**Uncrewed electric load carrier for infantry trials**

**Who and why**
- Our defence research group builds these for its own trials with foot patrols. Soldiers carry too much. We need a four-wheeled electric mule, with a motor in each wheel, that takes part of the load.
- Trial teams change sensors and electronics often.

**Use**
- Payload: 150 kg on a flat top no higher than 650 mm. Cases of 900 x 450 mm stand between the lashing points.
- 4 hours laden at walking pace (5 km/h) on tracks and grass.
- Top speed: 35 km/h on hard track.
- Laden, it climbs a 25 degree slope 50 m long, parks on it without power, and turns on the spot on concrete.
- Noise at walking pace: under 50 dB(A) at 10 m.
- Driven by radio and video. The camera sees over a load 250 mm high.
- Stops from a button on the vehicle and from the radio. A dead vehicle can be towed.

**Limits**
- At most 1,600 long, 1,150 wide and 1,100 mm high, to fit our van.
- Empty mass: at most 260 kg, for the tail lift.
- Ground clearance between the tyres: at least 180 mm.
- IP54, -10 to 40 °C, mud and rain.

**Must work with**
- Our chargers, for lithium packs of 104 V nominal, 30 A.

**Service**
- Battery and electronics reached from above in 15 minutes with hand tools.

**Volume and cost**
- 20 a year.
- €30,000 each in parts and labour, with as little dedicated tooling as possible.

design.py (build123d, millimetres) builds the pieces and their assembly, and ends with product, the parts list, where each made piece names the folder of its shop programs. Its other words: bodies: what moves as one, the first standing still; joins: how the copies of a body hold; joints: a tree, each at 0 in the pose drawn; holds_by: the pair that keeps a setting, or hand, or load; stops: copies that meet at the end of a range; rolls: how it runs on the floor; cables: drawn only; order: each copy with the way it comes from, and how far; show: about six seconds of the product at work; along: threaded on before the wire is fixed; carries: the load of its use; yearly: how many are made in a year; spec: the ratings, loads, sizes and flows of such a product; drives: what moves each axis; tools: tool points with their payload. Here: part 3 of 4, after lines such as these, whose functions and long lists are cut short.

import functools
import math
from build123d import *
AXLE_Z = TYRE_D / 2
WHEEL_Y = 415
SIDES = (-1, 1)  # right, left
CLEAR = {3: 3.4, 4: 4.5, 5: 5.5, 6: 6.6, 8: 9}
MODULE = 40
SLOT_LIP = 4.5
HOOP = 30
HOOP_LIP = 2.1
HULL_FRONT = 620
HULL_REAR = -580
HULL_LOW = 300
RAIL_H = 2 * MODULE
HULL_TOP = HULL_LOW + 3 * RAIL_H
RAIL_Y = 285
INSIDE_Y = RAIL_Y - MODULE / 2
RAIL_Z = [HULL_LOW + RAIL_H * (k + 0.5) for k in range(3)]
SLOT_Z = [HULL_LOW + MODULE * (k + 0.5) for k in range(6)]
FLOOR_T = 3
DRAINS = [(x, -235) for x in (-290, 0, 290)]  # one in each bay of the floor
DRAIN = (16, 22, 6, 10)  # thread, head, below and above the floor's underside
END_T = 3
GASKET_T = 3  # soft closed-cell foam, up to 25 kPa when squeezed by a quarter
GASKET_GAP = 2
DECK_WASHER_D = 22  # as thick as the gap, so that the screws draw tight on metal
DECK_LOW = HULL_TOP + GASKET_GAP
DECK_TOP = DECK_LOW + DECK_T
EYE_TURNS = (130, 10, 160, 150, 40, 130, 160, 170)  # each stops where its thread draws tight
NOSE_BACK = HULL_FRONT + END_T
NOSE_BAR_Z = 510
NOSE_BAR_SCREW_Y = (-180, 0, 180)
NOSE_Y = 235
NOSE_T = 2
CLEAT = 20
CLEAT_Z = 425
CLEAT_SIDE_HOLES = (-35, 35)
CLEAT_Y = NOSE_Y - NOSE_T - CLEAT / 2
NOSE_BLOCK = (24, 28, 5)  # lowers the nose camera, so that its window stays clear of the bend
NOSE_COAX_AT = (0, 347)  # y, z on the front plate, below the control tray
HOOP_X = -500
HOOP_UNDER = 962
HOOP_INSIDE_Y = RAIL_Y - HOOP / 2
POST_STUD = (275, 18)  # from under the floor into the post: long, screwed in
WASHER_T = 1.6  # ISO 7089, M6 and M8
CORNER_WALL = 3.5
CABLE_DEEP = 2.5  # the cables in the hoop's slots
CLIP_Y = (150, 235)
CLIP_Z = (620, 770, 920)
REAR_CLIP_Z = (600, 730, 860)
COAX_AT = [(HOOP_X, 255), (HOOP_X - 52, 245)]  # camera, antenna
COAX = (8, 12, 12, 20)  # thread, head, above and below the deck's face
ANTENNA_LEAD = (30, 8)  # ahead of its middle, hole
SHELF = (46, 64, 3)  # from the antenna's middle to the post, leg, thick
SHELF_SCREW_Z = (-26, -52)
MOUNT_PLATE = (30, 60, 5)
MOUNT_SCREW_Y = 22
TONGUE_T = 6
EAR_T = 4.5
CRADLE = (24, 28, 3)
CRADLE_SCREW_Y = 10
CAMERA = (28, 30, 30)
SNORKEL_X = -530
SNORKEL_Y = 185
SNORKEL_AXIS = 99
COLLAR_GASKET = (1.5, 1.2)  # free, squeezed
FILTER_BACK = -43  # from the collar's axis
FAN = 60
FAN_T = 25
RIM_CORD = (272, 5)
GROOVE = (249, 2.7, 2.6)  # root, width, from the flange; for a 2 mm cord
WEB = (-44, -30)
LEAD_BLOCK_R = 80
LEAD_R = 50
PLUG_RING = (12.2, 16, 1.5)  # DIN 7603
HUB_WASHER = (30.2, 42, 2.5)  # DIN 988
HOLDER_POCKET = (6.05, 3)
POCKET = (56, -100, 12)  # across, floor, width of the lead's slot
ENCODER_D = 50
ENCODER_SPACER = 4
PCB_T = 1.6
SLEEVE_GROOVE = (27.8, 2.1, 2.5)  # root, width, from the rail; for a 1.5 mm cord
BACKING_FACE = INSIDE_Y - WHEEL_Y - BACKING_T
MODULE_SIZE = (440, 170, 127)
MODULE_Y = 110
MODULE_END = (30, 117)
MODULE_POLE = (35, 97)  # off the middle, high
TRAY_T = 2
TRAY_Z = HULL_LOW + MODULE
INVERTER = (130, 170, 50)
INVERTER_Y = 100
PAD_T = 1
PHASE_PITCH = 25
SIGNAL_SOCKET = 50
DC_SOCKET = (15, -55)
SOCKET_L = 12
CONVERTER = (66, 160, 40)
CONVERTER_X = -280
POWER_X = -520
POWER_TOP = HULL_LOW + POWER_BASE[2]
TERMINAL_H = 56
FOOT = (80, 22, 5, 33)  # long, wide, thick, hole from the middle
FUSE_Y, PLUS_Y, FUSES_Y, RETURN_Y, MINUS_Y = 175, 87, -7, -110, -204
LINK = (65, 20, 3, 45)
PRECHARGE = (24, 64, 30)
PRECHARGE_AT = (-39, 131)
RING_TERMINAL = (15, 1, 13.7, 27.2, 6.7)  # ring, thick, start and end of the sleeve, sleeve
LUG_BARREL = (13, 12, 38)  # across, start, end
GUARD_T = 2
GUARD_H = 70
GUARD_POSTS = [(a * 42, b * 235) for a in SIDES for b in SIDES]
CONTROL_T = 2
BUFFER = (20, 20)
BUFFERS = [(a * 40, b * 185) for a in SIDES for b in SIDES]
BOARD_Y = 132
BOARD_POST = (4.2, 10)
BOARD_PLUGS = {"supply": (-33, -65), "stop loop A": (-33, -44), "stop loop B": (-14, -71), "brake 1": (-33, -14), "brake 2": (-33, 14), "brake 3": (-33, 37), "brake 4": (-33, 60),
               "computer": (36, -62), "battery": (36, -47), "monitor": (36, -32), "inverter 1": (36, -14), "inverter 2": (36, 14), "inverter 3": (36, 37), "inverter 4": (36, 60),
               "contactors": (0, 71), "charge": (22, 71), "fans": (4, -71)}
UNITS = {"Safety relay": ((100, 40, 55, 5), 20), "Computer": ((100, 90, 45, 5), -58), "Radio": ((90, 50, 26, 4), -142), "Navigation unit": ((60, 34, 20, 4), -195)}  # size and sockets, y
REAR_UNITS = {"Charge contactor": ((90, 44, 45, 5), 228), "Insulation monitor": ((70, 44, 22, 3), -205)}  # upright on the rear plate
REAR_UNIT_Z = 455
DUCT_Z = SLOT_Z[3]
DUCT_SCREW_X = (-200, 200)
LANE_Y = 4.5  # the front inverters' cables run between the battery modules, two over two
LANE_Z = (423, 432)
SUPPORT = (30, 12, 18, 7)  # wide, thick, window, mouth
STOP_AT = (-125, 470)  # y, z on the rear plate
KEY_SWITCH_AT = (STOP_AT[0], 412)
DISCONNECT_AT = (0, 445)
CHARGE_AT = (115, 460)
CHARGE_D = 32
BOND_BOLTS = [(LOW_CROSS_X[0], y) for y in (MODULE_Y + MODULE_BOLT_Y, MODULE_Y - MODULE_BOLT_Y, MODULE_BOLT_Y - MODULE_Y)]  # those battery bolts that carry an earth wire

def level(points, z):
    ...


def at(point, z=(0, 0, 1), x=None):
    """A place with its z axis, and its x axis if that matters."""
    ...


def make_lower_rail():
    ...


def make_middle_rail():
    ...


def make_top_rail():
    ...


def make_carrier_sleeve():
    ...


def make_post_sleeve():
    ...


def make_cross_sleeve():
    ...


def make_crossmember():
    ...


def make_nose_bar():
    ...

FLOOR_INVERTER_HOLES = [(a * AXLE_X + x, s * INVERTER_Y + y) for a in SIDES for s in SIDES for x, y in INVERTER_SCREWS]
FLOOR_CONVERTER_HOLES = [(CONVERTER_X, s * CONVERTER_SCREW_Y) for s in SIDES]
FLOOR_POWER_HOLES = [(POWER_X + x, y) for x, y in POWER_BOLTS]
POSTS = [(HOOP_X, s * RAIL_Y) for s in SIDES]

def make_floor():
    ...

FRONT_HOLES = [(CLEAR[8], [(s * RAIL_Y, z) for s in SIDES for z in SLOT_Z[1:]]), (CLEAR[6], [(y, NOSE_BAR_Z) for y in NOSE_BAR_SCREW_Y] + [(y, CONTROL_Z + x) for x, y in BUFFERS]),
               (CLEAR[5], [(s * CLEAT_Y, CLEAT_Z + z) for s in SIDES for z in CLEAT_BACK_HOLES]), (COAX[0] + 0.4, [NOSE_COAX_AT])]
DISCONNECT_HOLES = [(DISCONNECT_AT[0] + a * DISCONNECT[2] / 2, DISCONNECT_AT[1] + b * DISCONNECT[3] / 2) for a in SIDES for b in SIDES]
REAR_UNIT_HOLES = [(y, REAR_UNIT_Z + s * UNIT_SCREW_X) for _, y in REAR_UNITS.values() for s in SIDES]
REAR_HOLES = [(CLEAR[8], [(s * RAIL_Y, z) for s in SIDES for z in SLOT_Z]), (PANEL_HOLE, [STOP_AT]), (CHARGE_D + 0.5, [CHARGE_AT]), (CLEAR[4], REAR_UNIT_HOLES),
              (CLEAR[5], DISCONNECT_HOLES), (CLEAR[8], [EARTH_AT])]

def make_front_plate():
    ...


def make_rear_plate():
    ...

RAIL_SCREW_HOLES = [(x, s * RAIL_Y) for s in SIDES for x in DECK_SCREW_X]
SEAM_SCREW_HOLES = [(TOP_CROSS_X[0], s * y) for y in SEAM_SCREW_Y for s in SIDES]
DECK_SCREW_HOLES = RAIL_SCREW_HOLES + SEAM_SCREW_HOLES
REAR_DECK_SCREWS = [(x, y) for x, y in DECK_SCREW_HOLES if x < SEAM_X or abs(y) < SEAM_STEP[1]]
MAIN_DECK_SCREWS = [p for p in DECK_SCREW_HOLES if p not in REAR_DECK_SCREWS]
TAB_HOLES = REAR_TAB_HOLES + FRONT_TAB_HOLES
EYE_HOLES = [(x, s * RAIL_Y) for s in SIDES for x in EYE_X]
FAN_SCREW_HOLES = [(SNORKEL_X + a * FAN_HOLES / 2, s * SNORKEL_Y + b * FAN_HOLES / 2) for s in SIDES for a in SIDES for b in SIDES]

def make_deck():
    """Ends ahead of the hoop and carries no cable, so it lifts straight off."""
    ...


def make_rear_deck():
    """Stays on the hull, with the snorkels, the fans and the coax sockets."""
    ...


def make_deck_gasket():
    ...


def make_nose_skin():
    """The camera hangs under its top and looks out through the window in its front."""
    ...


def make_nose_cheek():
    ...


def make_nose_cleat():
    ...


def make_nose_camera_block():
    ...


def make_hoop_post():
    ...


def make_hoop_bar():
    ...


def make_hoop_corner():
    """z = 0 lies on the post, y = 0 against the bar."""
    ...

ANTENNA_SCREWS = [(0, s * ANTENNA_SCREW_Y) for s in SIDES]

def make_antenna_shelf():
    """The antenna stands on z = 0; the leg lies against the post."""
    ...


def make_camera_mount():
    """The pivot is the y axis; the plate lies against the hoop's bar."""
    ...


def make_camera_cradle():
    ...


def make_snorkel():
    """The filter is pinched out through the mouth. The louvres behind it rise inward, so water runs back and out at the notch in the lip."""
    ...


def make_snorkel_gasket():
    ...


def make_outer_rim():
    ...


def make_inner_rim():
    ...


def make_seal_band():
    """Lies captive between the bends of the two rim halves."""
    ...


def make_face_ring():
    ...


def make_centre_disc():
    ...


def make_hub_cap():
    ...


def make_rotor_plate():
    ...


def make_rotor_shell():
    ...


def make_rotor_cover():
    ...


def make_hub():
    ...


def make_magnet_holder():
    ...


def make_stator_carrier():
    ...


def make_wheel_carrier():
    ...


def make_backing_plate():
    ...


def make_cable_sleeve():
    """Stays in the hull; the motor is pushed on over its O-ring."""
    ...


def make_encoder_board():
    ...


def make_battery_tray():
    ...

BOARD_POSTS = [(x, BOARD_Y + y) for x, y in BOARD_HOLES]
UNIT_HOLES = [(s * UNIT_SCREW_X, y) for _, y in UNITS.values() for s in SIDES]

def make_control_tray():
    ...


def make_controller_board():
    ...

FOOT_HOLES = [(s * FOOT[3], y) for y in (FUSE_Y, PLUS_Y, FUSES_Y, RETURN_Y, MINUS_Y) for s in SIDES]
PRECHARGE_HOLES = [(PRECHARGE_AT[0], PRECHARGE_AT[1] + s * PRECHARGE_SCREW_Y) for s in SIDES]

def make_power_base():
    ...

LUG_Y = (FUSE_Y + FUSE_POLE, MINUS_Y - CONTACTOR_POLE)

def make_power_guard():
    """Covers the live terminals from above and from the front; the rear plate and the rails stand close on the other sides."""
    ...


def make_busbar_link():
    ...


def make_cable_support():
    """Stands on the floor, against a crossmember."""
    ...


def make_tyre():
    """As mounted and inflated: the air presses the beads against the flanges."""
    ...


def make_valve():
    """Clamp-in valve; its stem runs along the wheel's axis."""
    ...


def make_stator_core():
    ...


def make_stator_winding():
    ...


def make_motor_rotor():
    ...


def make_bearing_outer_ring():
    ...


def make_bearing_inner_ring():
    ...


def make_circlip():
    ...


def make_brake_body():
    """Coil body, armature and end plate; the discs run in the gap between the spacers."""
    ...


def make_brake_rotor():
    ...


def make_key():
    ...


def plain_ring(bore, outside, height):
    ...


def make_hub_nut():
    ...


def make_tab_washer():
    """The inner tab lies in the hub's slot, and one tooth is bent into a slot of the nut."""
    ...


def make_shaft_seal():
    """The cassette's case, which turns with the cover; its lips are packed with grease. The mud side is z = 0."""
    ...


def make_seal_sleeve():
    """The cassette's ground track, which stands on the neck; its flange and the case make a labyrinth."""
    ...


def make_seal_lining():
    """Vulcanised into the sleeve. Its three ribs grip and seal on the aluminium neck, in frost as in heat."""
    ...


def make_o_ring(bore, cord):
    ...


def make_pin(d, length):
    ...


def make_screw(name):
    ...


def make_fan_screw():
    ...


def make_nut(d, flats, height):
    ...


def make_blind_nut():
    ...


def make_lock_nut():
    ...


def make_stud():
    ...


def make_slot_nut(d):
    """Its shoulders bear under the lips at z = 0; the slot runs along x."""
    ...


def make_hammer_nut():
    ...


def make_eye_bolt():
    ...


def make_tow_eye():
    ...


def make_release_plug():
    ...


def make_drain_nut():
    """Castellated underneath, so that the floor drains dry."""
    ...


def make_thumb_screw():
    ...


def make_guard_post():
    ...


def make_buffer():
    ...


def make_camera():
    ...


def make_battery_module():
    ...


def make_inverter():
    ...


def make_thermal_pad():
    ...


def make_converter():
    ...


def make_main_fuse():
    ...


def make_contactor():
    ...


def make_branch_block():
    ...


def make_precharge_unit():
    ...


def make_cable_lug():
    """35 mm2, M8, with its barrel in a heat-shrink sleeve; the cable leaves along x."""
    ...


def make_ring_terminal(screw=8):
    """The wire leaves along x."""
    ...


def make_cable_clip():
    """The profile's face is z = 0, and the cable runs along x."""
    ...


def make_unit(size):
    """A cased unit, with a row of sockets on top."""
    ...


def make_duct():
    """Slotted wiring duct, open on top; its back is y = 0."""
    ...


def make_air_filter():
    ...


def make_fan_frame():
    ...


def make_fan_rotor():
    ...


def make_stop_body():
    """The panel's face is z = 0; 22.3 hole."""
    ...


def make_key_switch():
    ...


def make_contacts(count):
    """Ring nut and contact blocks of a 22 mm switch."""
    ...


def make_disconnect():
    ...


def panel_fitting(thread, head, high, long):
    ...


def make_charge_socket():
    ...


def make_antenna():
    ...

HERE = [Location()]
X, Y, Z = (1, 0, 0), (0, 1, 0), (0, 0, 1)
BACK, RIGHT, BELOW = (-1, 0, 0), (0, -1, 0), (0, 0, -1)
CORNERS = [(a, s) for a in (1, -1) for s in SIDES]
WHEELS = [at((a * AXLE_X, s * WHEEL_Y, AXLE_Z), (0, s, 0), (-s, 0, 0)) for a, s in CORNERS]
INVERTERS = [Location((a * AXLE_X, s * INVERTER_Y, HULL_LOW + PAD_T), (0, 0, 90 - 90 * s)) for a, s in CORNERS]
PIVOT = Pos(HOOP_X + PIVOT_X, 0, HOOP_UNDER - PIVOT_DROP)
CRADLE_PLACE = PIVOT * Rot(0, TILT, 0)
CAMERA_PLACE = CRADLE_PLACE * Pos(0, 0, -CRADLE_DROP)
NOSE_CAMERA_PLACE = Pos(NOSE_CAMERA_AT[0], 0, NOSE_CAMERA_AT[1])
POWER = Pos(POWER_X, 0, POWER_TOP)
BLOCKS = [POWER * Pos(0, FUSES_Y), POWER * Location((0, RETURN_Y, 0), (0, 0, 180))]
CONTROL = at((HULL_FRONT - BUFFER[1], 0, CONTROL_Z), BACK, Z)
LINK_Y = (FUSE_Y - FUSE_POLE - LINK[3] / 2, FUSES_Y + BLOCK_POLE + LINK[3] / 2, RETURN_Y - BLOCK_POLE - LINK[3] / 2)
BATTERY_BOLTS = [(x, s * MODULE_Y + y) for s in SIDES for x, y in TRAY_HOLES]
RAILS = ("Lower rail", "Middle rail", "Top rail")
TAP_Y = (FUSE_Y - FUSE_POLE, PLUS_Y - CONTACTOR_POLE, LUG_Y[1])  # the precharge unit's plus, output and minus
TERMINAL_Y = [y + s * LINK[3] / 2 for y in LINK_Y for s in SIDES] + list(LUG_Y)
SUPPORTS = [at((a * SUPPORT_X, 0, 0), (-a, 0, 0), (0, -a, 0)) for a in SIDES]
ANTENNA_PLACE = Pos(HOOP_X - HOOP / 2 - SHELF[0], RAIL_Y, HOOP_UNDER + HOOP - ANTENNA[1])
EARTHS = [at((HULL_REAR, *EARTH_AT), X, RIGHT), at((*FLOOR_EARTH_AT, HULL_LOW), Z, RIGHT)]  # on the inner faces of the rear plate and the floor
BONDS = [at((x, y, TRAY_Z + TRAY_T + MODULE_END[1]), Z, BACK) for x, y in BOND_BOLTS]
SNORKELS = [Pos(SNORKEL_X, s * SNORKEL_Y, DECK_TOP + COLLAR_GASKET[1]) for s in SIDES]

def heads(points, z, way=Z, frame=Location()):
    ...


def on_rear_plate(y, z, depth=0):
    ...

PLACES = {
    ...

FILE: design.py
    "Equipment screw": heads(FLOOR_INVERTER_HOLES + FLOOR_CONVERTER_HOLES, HULL_LOW - FLOOR_T, BELOW),
    "Panel screw": heads(FLOOR_POWER_HOLES, HULL_LOW - FLOOR_T, BELOW),
    "Drain": heads(DRAINS, HULL_LOW - FLOOR_T, BELOW),
    "Drain nut": heads(DRAINS, HULL_LOW),
    "Front plate": [at((NOSE_BACK, 0, 0), BACK, RIGHT)],
    "Rear plate": [at((HULL_REAR - END_T, 0, 0), X)],
    "End screw": [at((NOSE_BACK, y, z), X) for y, z in FRONT_HOLES[0][1]] + [on_rear_plate(y, z) for y, z in REAR_HOLES[0][1] if z > SLOT_Z[0]],
    "Tow eye": [on_rear_plate(s * RAIL_Y, SLOT_Z[0]) for s in SIDES],
    "Deck gasket": [Pos(0, 0, HULL_TOP + (GASKET_GAP - GASKET_T) / 2)],
    **dict.fromkeys(("Deck", "Rear deck"), [Pos(0, 0, DECK_LOW)]),
    "Deck washer": heads(DECK_SCREW_HOLES + EYE_HOLES + TAB_HOLES, HULL_TOP),
    "Deck screw": heads(REAR_DECK_SCREWS + MAIN_DECK_SCREWS, DECK_TOP),
    "Deck nut": heads(sorted(RAIL_SCREW_HOLES + EYE_HOLES, key=lambda p: p[1]), HULL_TOP - SLOT_LIP),
    "Seam nut": [at(p, Z, Y) for p in level(SEAM_SCREW_HOLES, HULL_TOP - SLOT_LIP)],
    "Clinch nut": heads(TAB_HOLES, HULL_TOP - END_T, BELOW),
    "Deck end screw": heads(TAB_HOLES, DECK_TOP),
    "Eye bolt": [Location((x, y, DECK_TOP), (0, 0, turn)) for (x, y), turn in zip(EYE_HOLES, EYE_TURNS)],
    "Nose bar": [at((NOSE_BACK + MODULE / 2, 0, NOSE_BAR_Z), Y)],
    "Nose bar screw": [at((HULL_FRONT, y, NOSE_BAR_Z), BACK) for y in NOSE_BAR_SCREW_Y],
    "Nose bar nut": [at((NOSE_BACK + SLOT_LIP, y, NOSE_BAR_Z), BACK) for y in NOSE_BAR_SCREW_Y],
    "Nose skin": HERE,
    "Nose cheek": [at((0, y, 0), RIGHT) for y in (NOSE_T - NOSE_Y, NOSE_Y)],
    "Nose cleat": [Pos(NOSE_BACK + CLEAT / 2, s * CLEAT_Y, CLEAT_Z) for s in SIDES],
    "Cleat screw": [at((HULL_FRONT, y, z), BACK) for y, z in FRONT_HOLES[2][1]],
    "Cheek screw": [at((NOSE_BACK + CLEAT / 2, s * NOSE_Y, CLEAT_Z + z), (0, s, 0)) for s in SIDES for z in CLEAT_SIDE_HOLES],
    "Hoop post": heads(POSTS, HULL_TOP),
    "Post sleeve": [place for z in RAIL_Z for place in heads(POSTS, z + RAIL_H / 2)],
    "Post washer": heads(POSTS, HULL_LOW - FLOOR_T, BELOW),
    "Post stud": heads(POSTS, HULL_TOP + POST_STUD[1]),
    "Post nut": heads(POSTS, HULL_LOW - FLOOR_T - WASHER_T, BELOW),
    "Cable clip": [at((HOOP_X, y, HOOP_UNDER), BELOW, Y) for y in CLIP_Y] + [at((HOOP_X, HOOP_INSIDE_Y, z), RIGHT, Z) for z in CLIP_Z]
                  + [at((HOOP_X - HOOP / 2, RAIL_Y, z), BACK, Z) for z in REAR_CLIP_Z],
    "Coax socket": heads(COAX_AT, DECK_TOP) + [at((NOSE_BACK, *NOSE_COAX_AT), X)],
    "Coax socket nut": heads(COAX_AT, DECK_LOW, BELOW) + [at((HULL_FRONT, *NOSE_COAX_AT), BACK)],
    **dict.fromkeys(("Antenna", "Antenna shelf"), [ANTENNA_PLACE]),
    "Antenna screw": heads(ANTENNA_SCREWS, -SHELF[2], BELOW, ANTENNA_PLACE),
    "Shelf screw": [ANTENNA_PLACE * at((SHELF[0] - SHELF[2], 0, z), BACK) for z in SHELF_SCREW_Z],
    "Shelf nut": [ANTENNA_PLACE * at((SHELF[0] + HOOP_LIP, 0, z), BACK, Z) for z in SHELF_SCREW_Z],
    "Hoop bar": [at((HOOP_X, -HOOP_INSIDE_Y, HOOP_UNDER + HOOP / 2), Y)],
    "Hoop corner": [Location((HOOP_X, s * HOOP_INSIDE_Y, HOOP_UNDER), (0, 0, 90 - 90 * s)) for s in SIDES],
    "Hoop bar screw": [at((HOOP_X, s * (HOOP_INSIDE_Y + CORNER_WALL), HOOP_UNDER + HOOP / 2), (0, s, 0)) for s in SIDES],
    "Hoop post screw": heads(POSTS, HOOP_UNDER + CORNER_WALL),
    "Camera mount": [PIVOT],
    "Mount screw": [at((HOOP_X, s * MOUNT_SCREW_Y, HOOP_UNDER - MOUNT_PLATE[2]), BELOW) for s in SIDES],
    "Mount nut": [at((HOOP_X, s * MOUNT_SCREW_Y, HOOP_UNDER + HOOP_LIP), BELOW, Y) for s in SIDES],
    "Thumb screw": [PIVOT * at((0, -TONGUE_T / 2 - EAR_T, 0), RIGHT)],
    "Pivot nut": [PIVOT * at((0, TONGUE_T / 2 + EAR_T, 0), Y)],
    "Camera cradle": [CRADLE_PLACE],
    "Camera": [CAMERA_PLACE, NOSE_CAMERA_PLACE],
    "Nose camera block": [NOSE_CAMERA_PLACE * Pos(0, 0, NOSE_BLOCK[2])],
    "Nose camera screw": heads([(0, s * CRADLE_SCREW_Y) for s in SIDES], NOSE_BLOCK[2] + NOSE_T, Z, NOSE_CAMERA_PLACE),
    "Camera screw": heads([(0, s * CRADLE_SCREW_Y) for s in SIDES], CRADLE[2], Z, CAMERA_PLACE),
    "Snorkel": SNORKELS,
    "Air filter": [place * at((FILTER_BACK, 0, SNORKEL_AXIS), BACK) for place in SNORKELS],
    "Snorkel gasket": [place * Pos(0, 0, -sum(COLLAR_GASKET) / 2) for place in SNORKELS],
    **dict.fromkeys(("Fan frame", "Fan rotor"), [Pos(SNORKEL_X, -SNORKEL_Y, DECK_LOW - FAN_T), at((SNORKEL_X, SNORKEL_Y, DECK_LOW), BELOW)]),  # one blows in, one out
    "Fan screw": heads(FAN_SCREW_HOLES, DECK_LOW - FAN_T, BELOW),
    "Battery tray": [Pos(0, s * MODULE_Y, TRAY_Z) for s in SIDES],
    "Battery module": [Pos(0, s * MODULE_Y, TRAY_Z + TRAY_T) for s in SIDES],
    "Battery bolt": [Pos(*p, TRAY_Z + TRAY_T + MODULE_END[1] + RING_TERMINAL[1] * (p in BOND_BOLTS)) for p in BATTERY_BOLTS],
    "Bond terminal": BONDS,
    "Battery nut": [at(p, Z, Y) for p in level(BATTERY_BOLTS, TRAY_Z - SLOT_LIP)],
    "Inverter": INVERTERS,
    "Thermal pad": [p * Pos(0, 0, -PAD_T) for p in INVERTERS],
    "Converter": [Pos(CONVERTER_X, 0, HULL_LOW)],
    "Wiring duct": [Location((0, s * INSIDE_Y, DUCT_Z), (0, 0, 90 + 90 * s)) for s in SIDES],
    "Duct screw": [at((x, s * (INSIDE_Y - 1.5), DUCT_Z), (0, -s, 0)) for s in SIDES for x in DUCT_SCREW_X],
    "Duct nut": [at((x, s * (INSIDE_Y + SLOT_LIP), DUCT_Z), (0, -s, 0)) for s in SIDES for x in DUCT_SCREW_X],
    "Cable support": SUPPORTS,
    "Support washer": [place * Pos(0, SLOT_Z[0], SUPPORT[1]) for place in SUPPORTS],
    "Support screw": [place * Pos(0, SLOT_Z[0], SUPPORT[1] + WASHER_T) for place in SUPPORTS],
    "Support nut": [place * Pos(0, SLOT_Z[0], -SLOT_LIP) for place in SUPPORTS],
    "Power base": [Pos(POWER_X, 0, HULL_LOW)],
    "Main fuse": [POWER * Pos(0, FUSE_Y)],
    "Contactor": [POWER * Pos(0, y) for y in (PLUS_Y, MINUS_Y)],
    "Branch fuse block": BLOCKS[:1],
    "Return block": BLOCKS[1:],
    "Precharge unit": [POWER * Pos(*PRECHARGE_AT)],
    "Foot screw": heads(FOOT_HOLES + PRECHARGE_HOLES, FOOT[2], Z, POWER),
    "Busbar link": heads([(0, y) for y in LINK_Y], TERMINAL_H, Z, POWER),
    "Cable lug": heads([(0, y) for y in LUG_Y], TERMINAL_H, Z, POWER),
    "Ring terminal": [POWER * at((0, y, TERMINAL_H + LINK[2]), Z, BACK) for y in TAP_Y],
    "Terminal screw": [POWER * Pos(0, y, TERMINAL_H + LINK[2] + RING_TERMINAL[1] * (y in TAP_Y)) for y in TERMINAL_Y],
    "Guard post": heads(GUARD_POSTS, 0, Z, POWER),
    "Power guard": [POWER * Pos(0, 0, GUARD_H)],
    "Guard screw": heads(GUARD_POSTS, GUARD_H + GUARD_T, Z, POWER),
    "Control tray": [CONTROL],
    "Rubber buffer": heads(BUFFERS, -BUFFER[1], Z, CONTROL),
    "Buffer screw": heads(BUFFERS, -BUFFER[1] - END_T, BELOW, CONTROL),
    "Tray screw": heads(BUFFERS, CONTROL_T, Z, CONTROL),
    "Board standoff": heads(BOARD_POSTS, 0, Z, CONTROL),
    "Controller board": [CONTROL * Pos(0, BOARD_Y, BOARD_POST[1])],
    "Board screw": heads(BOARD_POSTS, BOARD_POST[1] + PCB_T, Z, CONTROL),
    **{name: [CONTROL * Pos(0, y, CONTROL_T)] for name, (_, y) in UNITS.items()},
    "Unit screw": heads(UNIT_HOLES, 0, BELOW, CONTROL),
    **dict.fromkeys(("Stop button", "Stop contacts"), [on_rear_plate(*STOP_AT)]),
    **dict.fromkeys(("Key switch", "Key contacts"), [on_rear_plate(*KEY_SWITCH_AT)]),
    "Earth stud": [place * at((0, 0, -sheet), BELOW) for place, sheet in zip(EARTHS, (END_T, FLOOR_T))],
    "Earth terminal": [place * Location((0, 0, k * RING_TERMINAL[1]), (0, 0, 180 * k)) for place in EARTHS for k in (0, 1)],
    "Earth nut": [place * Pos(0, 0, 2 * RING_TERMINAL[1]) for place in EARTHS],
    "Service disconnect": [on_rear_plate(*DISCONNECT_AT)],
    "Disconnect screw": [at((HULL_REAR, y, z), X) for y, z in DISCONNECT_HOLES],
    "Charge socket": [on_rear_plate(*CHARGE_AT)],
    "Charge socket nut": [at((HULL_REAR, *CHARGE_AT), X)],
    **{name: [at((HULL_REAR, y, REAR_UNIT_Z), X, Z)] for name, (_, y) in REAR_UNITS.items()},
    "Rear unit screw": [on_rear_plate(y, z) for y, z in REAR_UNIT_HOLES],
}
SCREWS = {  # all with a locking patch; those that pass through hull or motor are also set in thread sealant
    "Brake screw": "ISO4762 M6x45", "Neck screw": "ISO4762 M8x30", "Encoder screw": "ISO7380 M3x10", "Carrier bolt": "ISO4762 M8x65", "Backing screw": "ISO4762 M8x20",
    "Shell screw": "ISO7380 M4x12", "Cover screw": "ISO4762 M4x12", "Plate screw": "ISO10642 M5x14", "Cap screw": "ISO10642 M6x16", "Cap plug screw": "ISO10642 M5x14",
    "Rim screw": "ISO7380 M6x16", "Wheel bolt": "ISO7380 M8x30", "Cross screw": "ISO7380 M6x55", "Bright cross screw": "ISO7380 M6x55", "Floor screw": "ISO7380 M6x14",
    "Equipment screw": "ISO7380 M6x14", "End screw": "ISO7380 M8x25", "Deck screw": "ISO10642 M6x18", "Nose bar screw": "ISO7380 M6x14", "Cleat screw": "ISO7380 M5x16",
    "Cheek screw": "ISO7380 M5x16", "Hoop bar screw": "ISO7380 M8x25", "Hoop post screw": "ISO7380 M8x25", "Mount screw": "ISO7380 M5x12",
    "Camera screw": "ISO7380 M3x8", "Nose camera screw": "ISO7380 M3x12", "Battery bolt": "ISO4762 M6x130", "Duct screw": "ISO7380 M6x12", "Foot screw": "ISO7380 M5x16", "Terminal screw": "ISO7380 M8x16",
    "Guard screw": "ISO7380 M5x12", "Buffer screw": "ISO7380 M6x10", "Board screw": "ISO7380 M3x8", "Unit screw": "ISO7380 M4x10", "Disconnect screw": "ISO7380 M5x10",
    "Tray screw": "ISO7380 M6x8", "Panel screw": "ISO7380 M6x14", "Support screw": "ISO7380 M6x25", "Earth stud": "ISO7380 M8x16",
    "Release screw": "ISO4762 M5x80", "Antenna screw": "ISO7380 M4x10", "Shelf screw": "ISO7380 M5x10", "Rear unit screw": "ISO7380 M4x10", "Deck end screw": "ISO10642 M6x16",
}
BLACK_SCREWS = ("Cross screw", "End screw", "Floor screw", "Equipment screw", "Deck screw", "Cheek screw", "Mount screw", "Camera screw", "Cover screw", "Hoop post screw", "Panel screw",
                "Antenna screw", "Shelf screw", "Rear unit screw", "Deck end screw", "Nose camera screw")


def placed(name, piece=None):
    return [place * (piece or make_screw(SCREWS[name])) for place in PLACES[name]]

if __name__ == "__main__":
    slot_nut = make_slot_nut(6)
    assembly = Compound(children=[
        *placed("Lower rail", make_lower_rail()),  # Lower rail
        *placed("Middle rail", make_middle_rail()),  # Middle rail
        *placed("Top rail", make_top_rail()),  # Top rail
        *placed("Crossmember", make_crossmember()),  # Crossmember
        *placed("Cross sleeve", make_cross_sleeve()),  # Cross sleeve
        *placed("Cross screw"),  # Cross screw
        *placed("Bright cross screw"),  # Bright cross screw
        *placed("Floor", make_floor()),  # Floor
        *placed("Floor screw"),  # Floor screw
        *placed("Floor nut", slot_nut),  # Floor nut
        *placed("Equipment screw"),  # Equipment screw
        *placed("Panel screw"),  # Panel screw
        *placed("Drain", panel_fitting(*DRAIN)),  # Drain
        *placed("Drain nut", make_drain_nut()),  # Drain nut
        *placed("Front plate", make_front_plate()),  # Front plate
        *placed("Rear plate", make_rear_plate()),  # Rear plate
        *placed("End screw"),  # End screw
        *placed("Tow eye", make_tow_eye()),  # Tow eye
        *placed("Deck gasket", make_deck_gasket()),  # Deck gasket
        *placed("Deck", make_deck()),  # Deck
        *placed("Rear deck", make_rear_deck()),  # Rear deck
        *placed("Deck washer", plain_ring(CLEAR[6], DECK_WASHER_D, GASKET_GAP)),  # Deck washer
        *placed("Deck screw"),  # Deck screw
        *placed("Deck nut", slot_nut),  # Deck nut
        *placed("Seam nut", slot_nut),  # Seam nut
        *placed("Clinch nut", make_blind_nut()),  # Clinch nut
        *placed("Deck end screw"),  # Deck end screw
        *placed("Eye bolt", make_eye_bolt()),  # Eye bolt
        *placed("Nose bar", make_nose_bar()),  # Nose bar
        *placed("Nose bar screw"),  # Nose bar screw
        *placed("Nose bar nut", slot_nut),  # Nose bar nut
        *placed("Nose skin", make_nose_skin()),  # Nose skin
        *placed("Nose cheek", make_nose_cheek()),  # Nose cheek
        *placed("Nose cleat", make_nose_cleat()),  # Nose cleat
        *placed("Cleat screw"),  # Cleat screw
        *placed("Cheek screw"),  # Cheek screw
        *placed("Nose camera block", make_nose_camera_block()),  # Nose camera block
        *placed("Nose camera screw"),  # Nose camera screw
        *placed("Hoop post", make_hoop_post()),  # Hoop post
        *placed("Post sleeve", make_post_sleeve()),  # Post sleeve
        *placed("Post washer", plain_ring(8.4, 16, WASHER_T)),  # Post washer
        *placed("Post stud", make_stud()),  # Post stud
        *placed("Post nut", make_lock_nut()),  # Post nut
        *placed("Hoop bar", make_hoop_bar()),  # Hoop bar
        *placed("Hoop corner", make_hoop_corner()),  # Hoop corner
        *placed("Hoop bar screw"),  # Hoop bar screw
        *placed("Hoop post screw"),  # Hoop post screw
        *placed("Camera mount", make_camera_mount()),  # Camera mount
        *placed("Mount screw"),  # Mount screw
        *placed("Mount nut", make_hammer_nut()),  # Mount nut
        *placed("Thumb screw", make_thumb_screw()),  # Thumb screw
        *placed("Pivot nut", make_nut(5, 8, 4.7)),  # Pivot nut
        *placed("Camera cradle", make_camera_cradle()),  # Camera cradle
        *placed("Camera", make_camera()),  # Camera
        *placed("Camera screw"),  # Camera screw
        *placed("Cable clip", make_cable_clip()),  # Cable clip
        *placed("Coax socket", panel_fitting(*COAX)),  # Coax socket
        *placed("Coax socket nut", make_nut(COAX[0], 13, 4)),  # Coax socket nut
        *placed("Snorkel", make_snorkel()),  # Snorkel
        *placed("Snorkel gasket", make_snorkel_gasket()),  # Snorkel gasket
        *placed("Air filter", make_air_filter()),  # Air filter
        *placed("Fan frame", make_fan_frame()),  # Fan frame
        *placed("Fan rotor", make_fan_rotor()),  # Fan rotor
        *placed("Fan screw", make_fan_screw()),  # Fan screw
        *placed("Wheel carrier", make_wheel_carrier()),  # Wheel carrier
        *placed("Carrier dowel", make_pin(8, 16)),  # Carrier dowel
        *placed("Carrier bolt"),  # Carrier bolt
        *placed("Carrier sleeve", make_carrier_sleeve()),  # Carrier sleeve
        *placed("Backing plate", make_backing_plate()),  # Backing plate
        *placed("Backing screw"),  # Backing screw
        *placed("Backing nut", make_slot_nut(8)),  # Backing nut
        *placed("Cable sleeve", make_cable_sleeve()),  # Cable sleeve
        *placed("Sleeve O-ring", make_o_ring(SLEEVE_GROOVE[0] - 0.3, 1.5)),  # Sleeve O-ring
        *placed("Encoder spacer", plain_ring(3.2, 6, ENCODER_SPACER)),  # Encoder spacer
        *placed("Encoder board", make_encoder_board()),  # Encoder board
        *placed("Encoder screw"),  # Encoder screw
        *placed("Stator carrier", make_stator_carrier()),  # Stator carrier
        *placed("Neck screw"),  # Neck screw
        *placed("Release screw"),  # Release screw
        *placed("Plug ring", plain_ring(*PLUG_RING)),  # Plug ring
        *placed("Release plug", make_release_plug()),  # Release plug
        *placed("Stator core", make_stator_core()),  # Stator core
        *placed("Stator winding", make_stator_winding()),  # Stator winding
        *placed("Bearing outer ring", make_bearing_outer_ring()),  # Bearing outer ring
        *placed("Circlip", make_circlip()),  # Circlip
        *placed("Brake body", make_brake_body()),  # Brake body
        *placed("Brake screw"),  # Brake screw
        *placed("Hub", make_hub()),  # Hub
        *placed("Brake key", make_key()),  # Brake key
        *placed("Brake rotor", make_brake_rotor()),  # Brake rotor
        *placed("Bearing inner ring", make_bearing_inner_ring()),  # Bearing inner ring
        *placed("Hub washer", plain_ring(*HUB_WASHER)),  # Hub washer
        *placed("Tab washer", make_tab_washer()),  # Tab washer
        *placed("Hub nut", make_hub_nut()),  # Hub nut
        *placed("Magnet holder", make_magnet_holder()),  # Magnet holder
        *placed("Encoder magnet", make_pin(6, HOLDER_POCKET[1])),  # Encoder magnet
        *placed("Rotor plate", make_rotor_plate()),  # Rotor plate
        *placed("Plate screw"),  # Plate screw
        *placed("Rotor shell", make_rotor_shell()),  # Rotor shell
        *placed("Motor rotor", make_motor_rotor()),  # Motor rotor
        *placed("Shell O-ring", make_o_ring(GROOVE[0] - 0.5, 2)),  # Shell O-ring
        *placed("Shell screw"),  # Shell screw
        *placed("Rotor cover", make_rotor_cover()),  # Rotor cover
        *placed("Cover screw"),  # Cover screw
        *placed("Shaft seal", make_shaft_seal()),  # Shaft seal
        *placed("Seal sleeve", make_seal_sleeve()),  # Seal sleeve
        *placed("Seal lining", make_seal_lining()),  # Seal lining
        *placed("Hub cap", make_hub_cap()),  # Hub cap
        *placed("Cap screw"),  # Cap screw
        *placed("Cap plug screw"),  # Cap plug screw
        *placed("Inner rim", make_inner_rim()),  # Inner rim
        *placed("Outer rim", make_outer_rim()),  # Outer rim
        *placed("Rim O-ring", make_o_ring(*RIM_CORD)),  # Rim O-ring
        *placed("Seal band", make_seal_band()),  # Seal band
        *placed("Face ring", make_face_ring()),  # Face ring
        *placed("Rim screw"),  # Rim screw
        *placed("Tyre", make_tyre()),  # Tyre
        *placed("Valve", make_valve()),  # Valve
        *placed("Valve nut", make_nut(8, 13, 4)),  # Valve nut
        *placed("Centre disc", make_centre_disc()),  # Centre disc
        *placed("Wheel bolt"),  # Wheel bolt
        *placed("Battery tray", make_battery_tray()),  # Battery tray
        *placed("Battery module", make_battery_module()),  # Battery module
        *placed("Battery bolt"),  # Battery bolt
        *placed("Bond terminal", make_ring_terminal(6)),  # Bond terminal
        *placed("Battery nut", slot_nut),  # Battery nut
        *placed("Inverter", make_inverter()),  # Inverter
        *placed("Thermal pad", make_thermal_pad()),  # Thermal pad
        *placed("Converter", make_converter()),  # Converter
        *placed("Wiring duct", make_duct()),  # Wiring duct
        *placed("Duct screw"),  # Duct screw
        *placed("Duct nut", slot_nut),  # Duct nut
        *placed("Cable support", make_cable_support()),  # Cable support
        *placed("Support washer", plain_ring(6.4, 12, WASHER_T)),  # Support washer
        *placed("Support screw"),  # Support screw
        *placed("Support nut", slot_nut),  # Support nut
        *placed("Power base", make_power_base()),  # Power base
        *placed("Main fuse", make_main_fuse()),  # Main fuse
        *placed("Contactor", make_contactor()),  # Contactor
        *placed("Branch fuse block", make_branch_block()),  # Branch fuse block
        *placed("Return block", make_branch_block()),  # Return block
        *placed("Precharge unit", make_precharge_unit()),  # Precharge unit
        *placed("Foot screw"),  # Foot screw
        *placed("Busbar link", make_busbar_link()),  # Busbar link
        *placed("Cable lug", make_cable_lug()),  # Cable lug
        *placed("Ring terminal", make_ring_terminal()),  # Ring terminal
        *placed("Terminal screw"),  # Terminal screw
        *placed("Guard post", make_guard_post()),  # Guard post
        *placed("Power guard", make_power_guard()),  # Power guard
        *placed("Guard screw"),  # Guard screw
        *placed("Control tray", make_control_tray()),  # Control tray
        *placed("Rubber buffer", make_buffer()),  # Rubber buffer
        *placed("Buffer screw"),  # Buffer screw
        *placed("Tray screw"),  # Tray screw
        *placed("Board standoff", plain_ring(3, *BOARD_POST)),  # Board standoff
        *placed("Controller board", make_controller_board()),  # Controller board
        *placed("Board screw"),  # Board screw
        *placed("Safety relay", make_unit(UNITS["Safety relay"][0])),  # Safety relay
        *placed("Computer", make_unit(UNITS["Computer"][0])),  # Computer
        *placed("Radio", make_unit(UNITS["Radio"][0])),  # Radio
        *placed("Navigation unit", make_unit(UNITS["Navigation unit"][0])),  # Navigation unit
        *placed("Unit screw"),  # Unit screw
        *placed("Stop button", make_stop_body()),  # Stop button
        *placed("Stop contacts", make_contacts(3)),  # Stop contacts
        *placed("Key switch", make_key_switch()),  # Key switch
        *placed("Key contacts", make_contacts(2)),  # Key contacts
        *placed("Earth stud"),  # Earth stud
        *placed("Earth terminal", make_ring_terminal()),  # Earth terminal
        *placed("Earth nut", make_nut(8, 13, 6.8)),  # Earth nut
        *placed("Service disconnect", make_disconnect()),  # Service disconnect
        *placed("Disconnect screw"),  # Disconnect screw
        *placed("Charge socket", make_charge_socket()),  # Charge socket
        *placed("Charge socket nut", make_nut(CHARGE_D, 41, 5)),  # Charge socket nut
        *placed("Charge contactor", make_unit(REAR_UNITS["Charge contactor"][0])),  # Charge contactor
        *placed("Insulation monitor", make_unit(REAR_UNITS["Insulation monitor"][0])),  # Insulation monitor
        *placed("Rear unit screw"),  # Rear unit screw
        *placed("Antenna", make_antenna()),  # Antenna
        *placed("Antenna screw"),  # Antenna screw
        *placed("Antenna shelf", make_antenna_shelf()),  # Antenna shelf
        *placed("Shelf screw"),  # Shelf screw
        *placed("Shelf nut", make_hammer_nut()),  # Shelf nut
    ])


# ================================================================ Harness
BEND = 3.2  # radius, in diameters
PHASE_D = 6
LEAD_TURN = -34.5  # the phase leads' level under the brake
SOCKET_END = INVERTER_Y + INVERTER[1] / 2 + SOCKET_L - WHEEL_Y
SLEEVE_END = BACKING_FACE - 5
COAX_TOP, COAX_LOW = DECK_TOP + COAX[2], DECK_TOP - COAX[3]


def spot(place, *point):
    return tuple((place * Pos(*point)).position)


def cable(d, colour, *points, first="hull"):
    """Straight runs from point to point, with a round bend at each corner."""
    points = [Vector(p) for p in points]
    ways = [(b - a).normalized() for a, b in zip(points, points[1:])]
    through = [(points[0], ways[0])]
    for p, a, b in zip(points[1:], ways, ways[1:]):
        half = math.radians(a.get_angle(b)) / 2
        reach = BEND * d * math.tan(half)
        if reach > 0.2:
            through += [(p - a * reach, a), (p + b * reach, b)]
    through.append((points[-1], ways[-1]))
    through = [(p, way) for k, (p, way) in enumerate(through) if k == 0 or (p - through[k - 1][0]).length > 0.5]
    return {"d": d, "finish": f"{colour} rubber", "through": [[first if k == 0 else "hull", [round(v, 2) for v in p], [round(v, 3) for v in way]] for k, (p, way) in enumerate(through)]}


def motor_leads(wheel):
    run = lambda d, colour, *points: cable(d, colour, *[spot(wheel, *p) for p in points])
    leads = [run(PHASE_D, "orange", (x, LEAD_BLOCK_R, LEAD_TURN), (x, y, LEAD_TURN), (x, y, SLEEVE_END - 8), (k * PHASE_PITCH, LEAD_R, SOCKET_END + 10), (k * PHASE_PITCH, LEAD_R, SOCKET_END))
             for k, x, y in ((-1, -6.2, LEAD_R - 1), (0, 0, LEAD_R + 1), (1, 6.2, LEAD_R - 1))]
    thermistor = run(2.5, "white", (3, LEAD_BLOCK_R, -39.4), (3, 55.8, -39.4), (3, 55.8, SLEEVE_END - 4), (SIGNAL_SOCKET, 55.8, SOCKET_END + 18), (SIGNAL_SOCKET, LEAD_R + 2, SOCKET_END))
    plug = POCKET[1] + ENCODER_SPACER + PCB_T + 2
    encoder = run(4, "grey", (3, ENCODER_D / 2 - 1, plug), (3, 42.5, plug), (3, 42.5, SLEEVE_END - 8), (SIGNAL_SOCKET, 42.5, SOCKET_END + 20), (SIGNAL_SOCKET, LEAD_R - 2, SOCKET_END))
    return [*leads, thermistor, encoder]


def board_plug(name):
    return spot(PLACES["Controller board"][0], *BOARD_PLUGS[name], PCB_T + 7)


def unit_plug(name, k):
    long, _, high, sockets = {**UNITS, **REAR_UNITS}[name][0]
    return spot(PLACES[name][0], (k - (sockets - 1) / 2) * (long / sockets - 2), 0, high + 8)


def wire_ends(terminal, *reaches):
    """Points straight out of a ring terminal's sleeve."""
    return [spot(terminal, RING_TERMINAL[3] + reach, 0, RING_TERMINAL[4] / 2) for reach in (0, *reaches)]


def to_plug(y, z, turn_x, plug):
    """Out of a duct's line at turn_x, and square into a plug of the control tray."""
    return (turn_x, y, z), (turn_x, *plug[1:]), plug


def jumper(d, x, a, b):
    return cable(d, "black", a, (x, *a[1:]), (x, *b[1:]), b)


def corner_signals(k):
    """The brake's lead and the inverter's CAN and enable cable."""
    (a, s), wheel = CORNERS[k], WHEELS[k]
    z = 426 if a < 0 else 385
    brake = [spot(wheel, -3, 42.5, WEB[1]), spot(wheel, -3, 42.5, -177), spot(wheel, -32, 42.5, -177), spot(wheel, -32, z - AXLE_Z, -177)]
    bus = [spot(wheel, -SIGNAL_SOCKET, LEAD_R, SOCKET_END), spot(wheel, -SIGNAL_SOCKET, LEAD_R, -184), spot(wheel, -SIGNAL_SOCKET, z - AXLE_Z, -184)]
    return [cable(4, "grey", *brake, *to_plug(s * 238, z, BRAKE_TURNS[k], board_plug(f"brake {(1, 4, 2, 3)[k]}"))),
            cable(5, "violet", *bus, *to_plug(s * 231, z, BUS_TURNS[k], board_plug(f"inverter {(1, 4, 2, 3)[k]}")))]


BRAKE_TURNS = (486, 494, 455, 448)
BUS_TURNS = (470, 478, 440, 432)


def branch(k, pole):
    """From the fuse block (pole 0) or the return block (pole 1) to an inverter."""
    a, s = CORNERS[k]
    x, y = POWER_X - 13 * a, (FUSES_Y - 19, RETURN_Y + 19)[pole] + 13 * s
    z = LANE_Z[pole] if a > 0 else 404 + 9 * (pole and s > 0)
    end = spot(INVERTERS[k], DC_SOCKET[0] * (1 - 2 * pole), DC_SOCKET[1], INVERTER[2] + SOCKET_L)
    lane = [(-300, LANE_Y * s, z), (280, LANE_Y * s, z)] if a > 0 else []
    return cable(8, ("orange", "black")[pole], (x, y, POWER_TOP + TERMINAL_H + 8), (x, y, z), *lane, (*end[:2], z), end)


def battery_leads(s):
    x, z = -MODULE_SIZE[0] / 2 - SOCKET_L, TRAY_Z + TRAY_T + MODULE_POLE[1]
    outer, inner = s * (MODULE_Y + MODULE_POLE[0]), s * (MODULE_Y - MODULE_POLE[0])
    lug = spot(PLACES["Cable lug"][s < 0], LUG_BARREL[2], 0, LUG_BARREL[0] / 2)
    return [cable(11, "orange", (x, outer, z), (-295, outer, z), (-420, *lug[1:]), lug),
            cable(11, "orange", (x, inner, z), (-380, inner, z), (-470, s * 18, DISCONNECT_AT[1]), (HULL_REAR - END_T + 52, s * 18, DISCONNECT_AT[1]))]


def precharge_top(x, y):
    return spot(PLACES["Precharge unit"][0], x, y, PRECHARGE[2])


def over(point, z):
    return (*point[:2], z)


def panel_leads():
    """Between the precharge unit, the ring terminals and the contactors' coils."""
    plus, output, minus = (wire_ends(place)[0] for place in PLACES["Ring terminal"])
    tap = lambda d, colour, ring, end: cable(d, colour, ring, (end[0], *ring[1:]), over(end, ring[2]), end)
    feed = precharge_top(-5, TAP_Y[0] - PRECHARGE_AT[1])
    coil = lambda start, y, z: cable(3, "black", start, over(start, POWER_TOP + z), (start[0], y + 13, POWER_TOP + z), (POWER_X - 25, y + 7, POWER_TOP + z))
    return [cable(5, "orange", plus, over(feed, plus[2]), feed), tap(4, "orange", output, precharge_top(-1.5, -15)), tap(5, "black", minus, precharge_top(-8, -15)),
            coil(precharge_top(7, -15), PLUS_Y, 41), coil(precharge_top(7, -8), MINUS_Y, 47)]


def camera_leads():
    """From the camera, with slack for its tilt, along the hoop to the socket in the deck, and on to the computer."""
    start = [spot(CAMERA_PLACE, -CAMERA[0] / 2 - x, 8, -10) for x in (0, 13)]
    slot_y, slot_z = HOOP_INSIDE_Y + CABLE_DEEP, HOOP_UNDER + CABLE_DEEP
    return [cable(4, "black", *start, (HOOP_X - 48, 58, 922), (HOOP_X - 20, 62, 955), (HOOP_X, 85, 958), (HOOP_X, 110, slot_z), (HOOP_X, slot_y, slot_z), (HOOP_X, slot_y, COAX_TOP + 38),
                  (*COAX_AT[0], COAX_TOP + 8), (*COAX_AT[0], COAX_TOP), first="camera"),
            cable(4, "black", (*COAX_AT[0], COAX_LOW), (*COAX_AT[0], 490), (-460, 245, 454), (470, 245, 454), (518, 215, 485), *to_plug(UNITS["Computer"][1], 485, 518, unit_plug("Computer", 4)))]


def nose_camera_leads():
    """Through the front plate to the computer; with slack in the nose, so that the plug can be reached while the nose is held off."""
    start, (y, z) = spot(NOSE_CAMERA_PLACE, -CAMERA[0] / 2, 8, -10), NOSE_COAX_AT
    plug_x = NOSE_BACK + COAX[2]
    return [cable(4, "black", start, (start[0] - 14, *start[1:]), (start[0] - 14, 110, 430), (plug_x + 15, y, z), (plug_x, y, z)),
            jumper(4, 530, (NOSE_BACK - COAX[3], y, z), unit_plug("Computer", 0))]


def antenna_leads():
    """Down the back of the left post to an angled plug on the rear deck, and on to the radio."""
    start, slot_x = spot(ANTENNA_PLACE, ANTENNA_LEAD[0], 0, -SHELF[2]), HOOP_X - HOOP / 2 + CABLE_DEEP
    (x, y), z = COAX_AT[1], DECK_TOP + COAX[2] / 2
    return [cable(4, "black", start, over(start, 910), (slot_x, RAIL_Y, 880), (slot_x, RAIL_Y, z), (x, RAIL_Y, z), (x, y + COAX[1] / 2, z)),
            cable(4, "black", (x, y, COAX_LOW), (x, y, 511), (-520, y, 511), (-510, y, 455), (-470, 251, 446), (470, 251, 446), (510, 225, 495), *to_plug(UNITS["Radio"][1], 495, 510, unit_plug("Radio", 3)))]


def charge_leads():
    """Socket, charge contactor and precharge unit; the coil's loop through the socket's pilot and the stop button."""
    plug = functools.partial(unit_plug, "Charge contactor")
    back, (y, z), outlet = HULL_REAR + 27, CHARGE_AT, precharge_top(-4, -4)
    return [jumper(7, -498, (back, y, z), plug(3)),
            cable(7, "orange", plug(0), (-500, *plug(0)[1:]), (-500, outlet[1], 425), over(outlet, 425), outlet),
            jumper(3, -513, (back, y + 9, z), plug(2)),
            cable(3, "yellow", (HULL_REAR + 44, STOP_AT[0], STOP_AT[1] + 14), (-515, STOP_AT[0], STOP_AT[1] + 14), (-515, *plug(4)[1:]), plug(4)),
            cable(4, "grey", plug(1), (-490, *plug(1)[1:]), (-440, 238, 443), *to_plug(238, 443, 528, board_plug("charge")))]


def earth_leads():
    """From the charge socket to the rear plate, the floor and both modules' cases; and the insulation monitor's leads."""
    to_floor, to_socket, from_rear, to_module = PLACES["Earth terminal"]
    socket_side, outlet = (HULL_REAR + 18, CHARGE_AT[0] + CHARGE_D / 2, CHARGE_AT[1]), precharge_top(2, -8)
    plug, riser = functools.partial(unit_plug, "Insulation monitor"), wire_ends(from_rear, 18)[1]
    return [cable(4, "green", socket_side, (socket_side[0], 167, socket_side[2]), *wire_ends(to_socket, 20)[::-1]),
            cable(5, "green", *wire_ends(to_floor, 18), (-480, 75, 402), over(riser, 385), *wire_ends(from_rear, 18)[::-1]),
            cable(5, "green", *wire_ends(to_module, 18), over(wire_ends(to_module, 18)[1], 380), *wire_ends(BONDS[0], 20)[::-1]),
            cable(5, "green", *wire_ends(BONDS[1], 20), *wire_ends(BONDS[2], 20)[::-1]),
            cable(4, "orange", plug(0), (-515, *plug(0)[1:]), (-472, -160, 390), (-472, outlet[1], 390), over(outlet, 390), outlet),
            cable(4, "violet", plug(2), (-500, *plug(2)[1:]), (-440, -238, 443), *to_plug(-238, 443, 480, board_plug("monitor")))]


def harness():
    supply, coils = precharge_top(6, 5), precharge_top(-5, 5)
    battery = board_plug("battery")
    fan_x, fan_z = SNORKEL_X + 15, DECK_LOW - FAN_T + 3
    module_x, module_z = MODULE_SIZE[0] / 2 + SOCKET_L, TRAY_Z + TRAY_T + MODULE_POLE[1]
    converter_y, converter_z = CONVERTER[1] / 2 + SOCKET_L, HULL_LOW + CONVERTER[2] / 2
    return [
        *[lead for wheel in WHEELS for lead in motor_leads(wheel)],
        *[lead for k in range(4) for lead in corner_signals(k)],
        *[lead for s in SIDES for lead in battery_leads(s)],
        *[branch(k, pole) for k in range(4) for pole in (0, 1)],
        *panel_leads(),
        *camera_leads(),
        *nose_camera_leads(),
        *antenna_leads(),
        *charge_leads(),
        *earth_leads(),
        cable(6, "orange", supply, over(supply, 410), (CONVERTER_X, supply[1], 410), (CONVERTER_X, supply[1], converter_z), (CONVERTER_X, converter_y, converter_z)),
        cable(4, "white", (HULL_REAR + 44, *KEY_SWITCH_AT), (-295, *KEY_SWITCH_AT), (-295, -50, 375), (-295, -50, HULL_LOW + CONVERTER[2])),
        cable(5, "black", coils, over(coils, 400), (-500, 190, 400), (-440, 245, 435), *to_plug(245, 435, 502, board_plug("contactors"))),
        cable(7, "red", (CONVERTER_X, -converter_y, converter_z), (CONVERTER_X, -212, converter_z), (CONVERTER_X, -212, 400), (300, -212, 400), *to_plug(-212, 400, 497, board_plug("supply"))),
        cable(5, "yellow", (HULL_REAR + 44, *STOP_AT), (-490, *STOP_AT), (-430, -245, 454), *to_plug(-245, 454, 502, unit_plug("Safety relay", 4))),
        cable(4, "blue", *[(x, KEY_SWITCH_AT[0], KEY_SWITCH_AT[1] + 12) for x in (HULL_REAR + 44, -485)], (-400, -231, 454), *to_plug(-231, 454, 494, unit_plug("Safety relay", 3))),
        cable(3, "black", *[(fan_x, s * (SNORKEL_Y - FAN / 2), fan_z) for s in SIDES]),
        cable(3, "black", (fan_x, SNORKEL_Y + FAN / 2, fan_z), (fan_x, 231, fan_z), (fan_x, 231, 490), (-450, 231, 454), *to_plug(231, 454, 462, board_plug("fans"))),
        cable(5, "violet", (module_x, -MODULE_Y, module_z), (module_x + 22, -MODULE_Y, module_z), (module_x + 22, MODULE_Y - 3, module_z), (module_x, MODULE_Y - 3, module_z)),
        cable(5, "violet", (module_x, MODULE_Y + 3, module_z), (330, MODULE_Y + 3, module_z), (400, battery[1], 464), (500, battery[1], 464), (530, *battery[1:]), battery),
        jumper(6, 505, board_plug("stop loop A"), unit_plug("Safety relay", 2)),
        jumper(4, 519, board_plug("stop loop B"), unit_plug("Safety relay", 1)),
        jumper(5, 520, board_plug("computer"), unit_plug("Computer", 3)),
        jumper(4, 515, unit_plug("Radio", 1), unit_plug("Safety relay", 0)),
        jumper(4, 527, unit_plug("Radio", 0), unit_plug("Computer", 1)),
        jumper(4, 507, unit_plug("Navigation unit", 1), unit_plug("Computer", 2)),
        jumper(3, 548, unit_plug("Navigation unit", 3), unit_plug("Radio", 2)),
    ]


# ================================================================ Order of assembly
def copies(name, part=0, parts=1):
    """The names of a piece's copies, or of one of several equal shares of them."""
    count = len(PLACES[name]) // parts
    return [f"{name}-{part * count + k + 1}" for k in range(count)]


def axis_of(place, way=Z):
    return [round(v, 4) + 0.0 for v in Vector(spot(place, *way)) - place.position]


def place_of(copy):
    name, _, number = copy.rpartition("-")
    return PLACES[name][int(number) - 1]


def put(names, way=None, travel=0):
    return {"put": names, "from": list(way), "travel": travel} if way else {"put": names}


def drive(names):
    """Screws go in along their own axes, those that point one way together."""
    ways = {tuple(axis_of(place_of(n))) for n in names}
    length = int(SCREWS.get(names[0].rpartition("-")[0], "x45").split("x")[-1])
    return [put([n for n in names if tuple(axis_of(place_of(n))) == way], way, length + 12) for way in sorted(ways)]


def group(name, *steps):
    return {"group": name, "steps": list(steps)}


def motor_steps(k):
    one = lambda *names: [c for name in names for c in copies(name, k, 4)]
    out, inward = axis_of(WHEELS[k]), axis_of(WHEELS[k], BELOW)
    plate_ring, cover_ring = one("Shell O-ring")
    return [
        group(f"hub {k + 1}", put(one("Hub")), put(one("Brake key"), Z, 15), put(one("Magnet holder"), inward, 15), put(one("Encoder magnet"), inward, 6)),
        group(f"rotor {k + 1}", put(one("Rotor plate")), put([plate_ring], inward, 12), put(one("Rotor shell"), inward, 15), *drive(one("Shell screw")), put(one("Motor rotor"), inward, 65)),
        group(f"cover {k + 1}", put(one("Rotor cover")), put(one("Shaft seal", "Seal sleeve", "Seal lining"), out, 30), put([cover_ring], out, 12)),
        group(f"carrier {k + 1}", put(one("Wheel carrier")), put(one("Carrier dowel"), inward, 16), put(one("Encoder spacer"), out, 20), put(one("Encoder board"), out, 20), *drive(one("Encoder screw"))),
        group(f"motor {k + 1}", put(one("Stator carrier")), put(one("Bearing outer ring", "Bearing inner ring"), inward, 60), put(one("Circlip"), inward, 25),
              put(one("Stator core", "Stator winding"), out, 65), put(one("Brake body", "Brake rotor"), out, 55), *drive(one("Brake screw")),
              put([f"@hub {k + 1}"], out, 115), put(one("Hub washer"), inward, 25), put(one("Tab washer"), inward, 25), put(one("Hub nut"), inward, 20),
              put([f"@rotor {k + 1}"], out, 80),  # on the hub's mandrel, let down by two jacking screws
              *drive(one("Plate screw")), put([f"@cover {k + 1}"], inward, 60), *drive(one("Cover screw")),
              put([f"@carrier {k + 1}"], inward, 15), *drive(one("Neck screw")), *drive(one("Release screw")), put(one("Plug ring"), inward, 5), put(one("Release plug"), inward, 20),
              put(one("Hub cap"), out, 20), *drive(one("Cap screw")), *drive(one("Cap plug screw"))),
        put(one("Backing plate"), inward, 20), *drive(one("Backing screw")), put(one("Cable sleeve"), inward, 65), put(one("Sleeve O-ring"), out, 10),
        put([f"@motor {k + 1}"], out, 20), *drive(one("Carrier bolt")),
    ]


def wheel_steps(k):
    one = lambda name: copies(name, k, 4)
    out, inward = axis_of(WHEELS[k]), axis_of(WHEELS[k], BELOW)
    valve = PLACES["Valve"][k]
    return [
        group(f"wheel {k + 1}", put(one("Inner rim")), put(one("Valve"), axis_of(valve), 12), put(one("Valve nut"), axis_of(valve, BELOW), 10), put(one("Tyre"), out, 130),
              put(one("Seal band"), out, 70), put(one("Rim O-ring"), out, 70), put(one("Outer rim"), out, 70), put(one("Face ring"), out, 60), *drive(one("Rim screw"))),
        put([f"@wheel {k + 1}"], out, 135), put(one("Centre disc"), out, 60), *drive(one("Wheel bolt")),
    ]


def in_rail(row, k, *names):
    """The sleeves that stand in one rail."""
    inside = lambda x, y, z: y * SIDES[k] > 0 and abs(z - RAIL_Z[row]) < RAIL_H / 2
    return [c for name in names for c in copies(name) if inside(*spot(place_of(c), 0, 0, -1))]


def rail_groups(k):
    """One side's rails, with the slot nuts that are slid in from their ends, and then the sleeves."""
    nuts = (copies("Floor nut", k, 2), copies("Duct nut", k, 2), copies("Deck nut", k, 2) + copies("Backing nut", k, 4) + copies("Backing nut", k + 2, 4))
    return [group(f"{name.lower()} {k + 1}", put(copies(name, k, 2)), put(nuts[row], BACK, HULL_FRONT - HULL_REAR),
                  put(in_rail(row, k, "Carrier sleeve", "Cross sleeve"), (0, SIDES[k], 0), MODULE + 5), put(in_rail(row, k, "Post sleeve"), Z, RAIL_H + 5)) for row, name in enumerate(RAILS)]


def earth_steps(k):
    """A stud with its two terminals and its nut."""
    way = axis_of(EARTHS[k])
    return [*drive(copies("Earth stud", k, 2)), *[put([c], way, 16) for c in copies("Earth terminal", k, 2) + copies("Earth nut", k, 2)]]
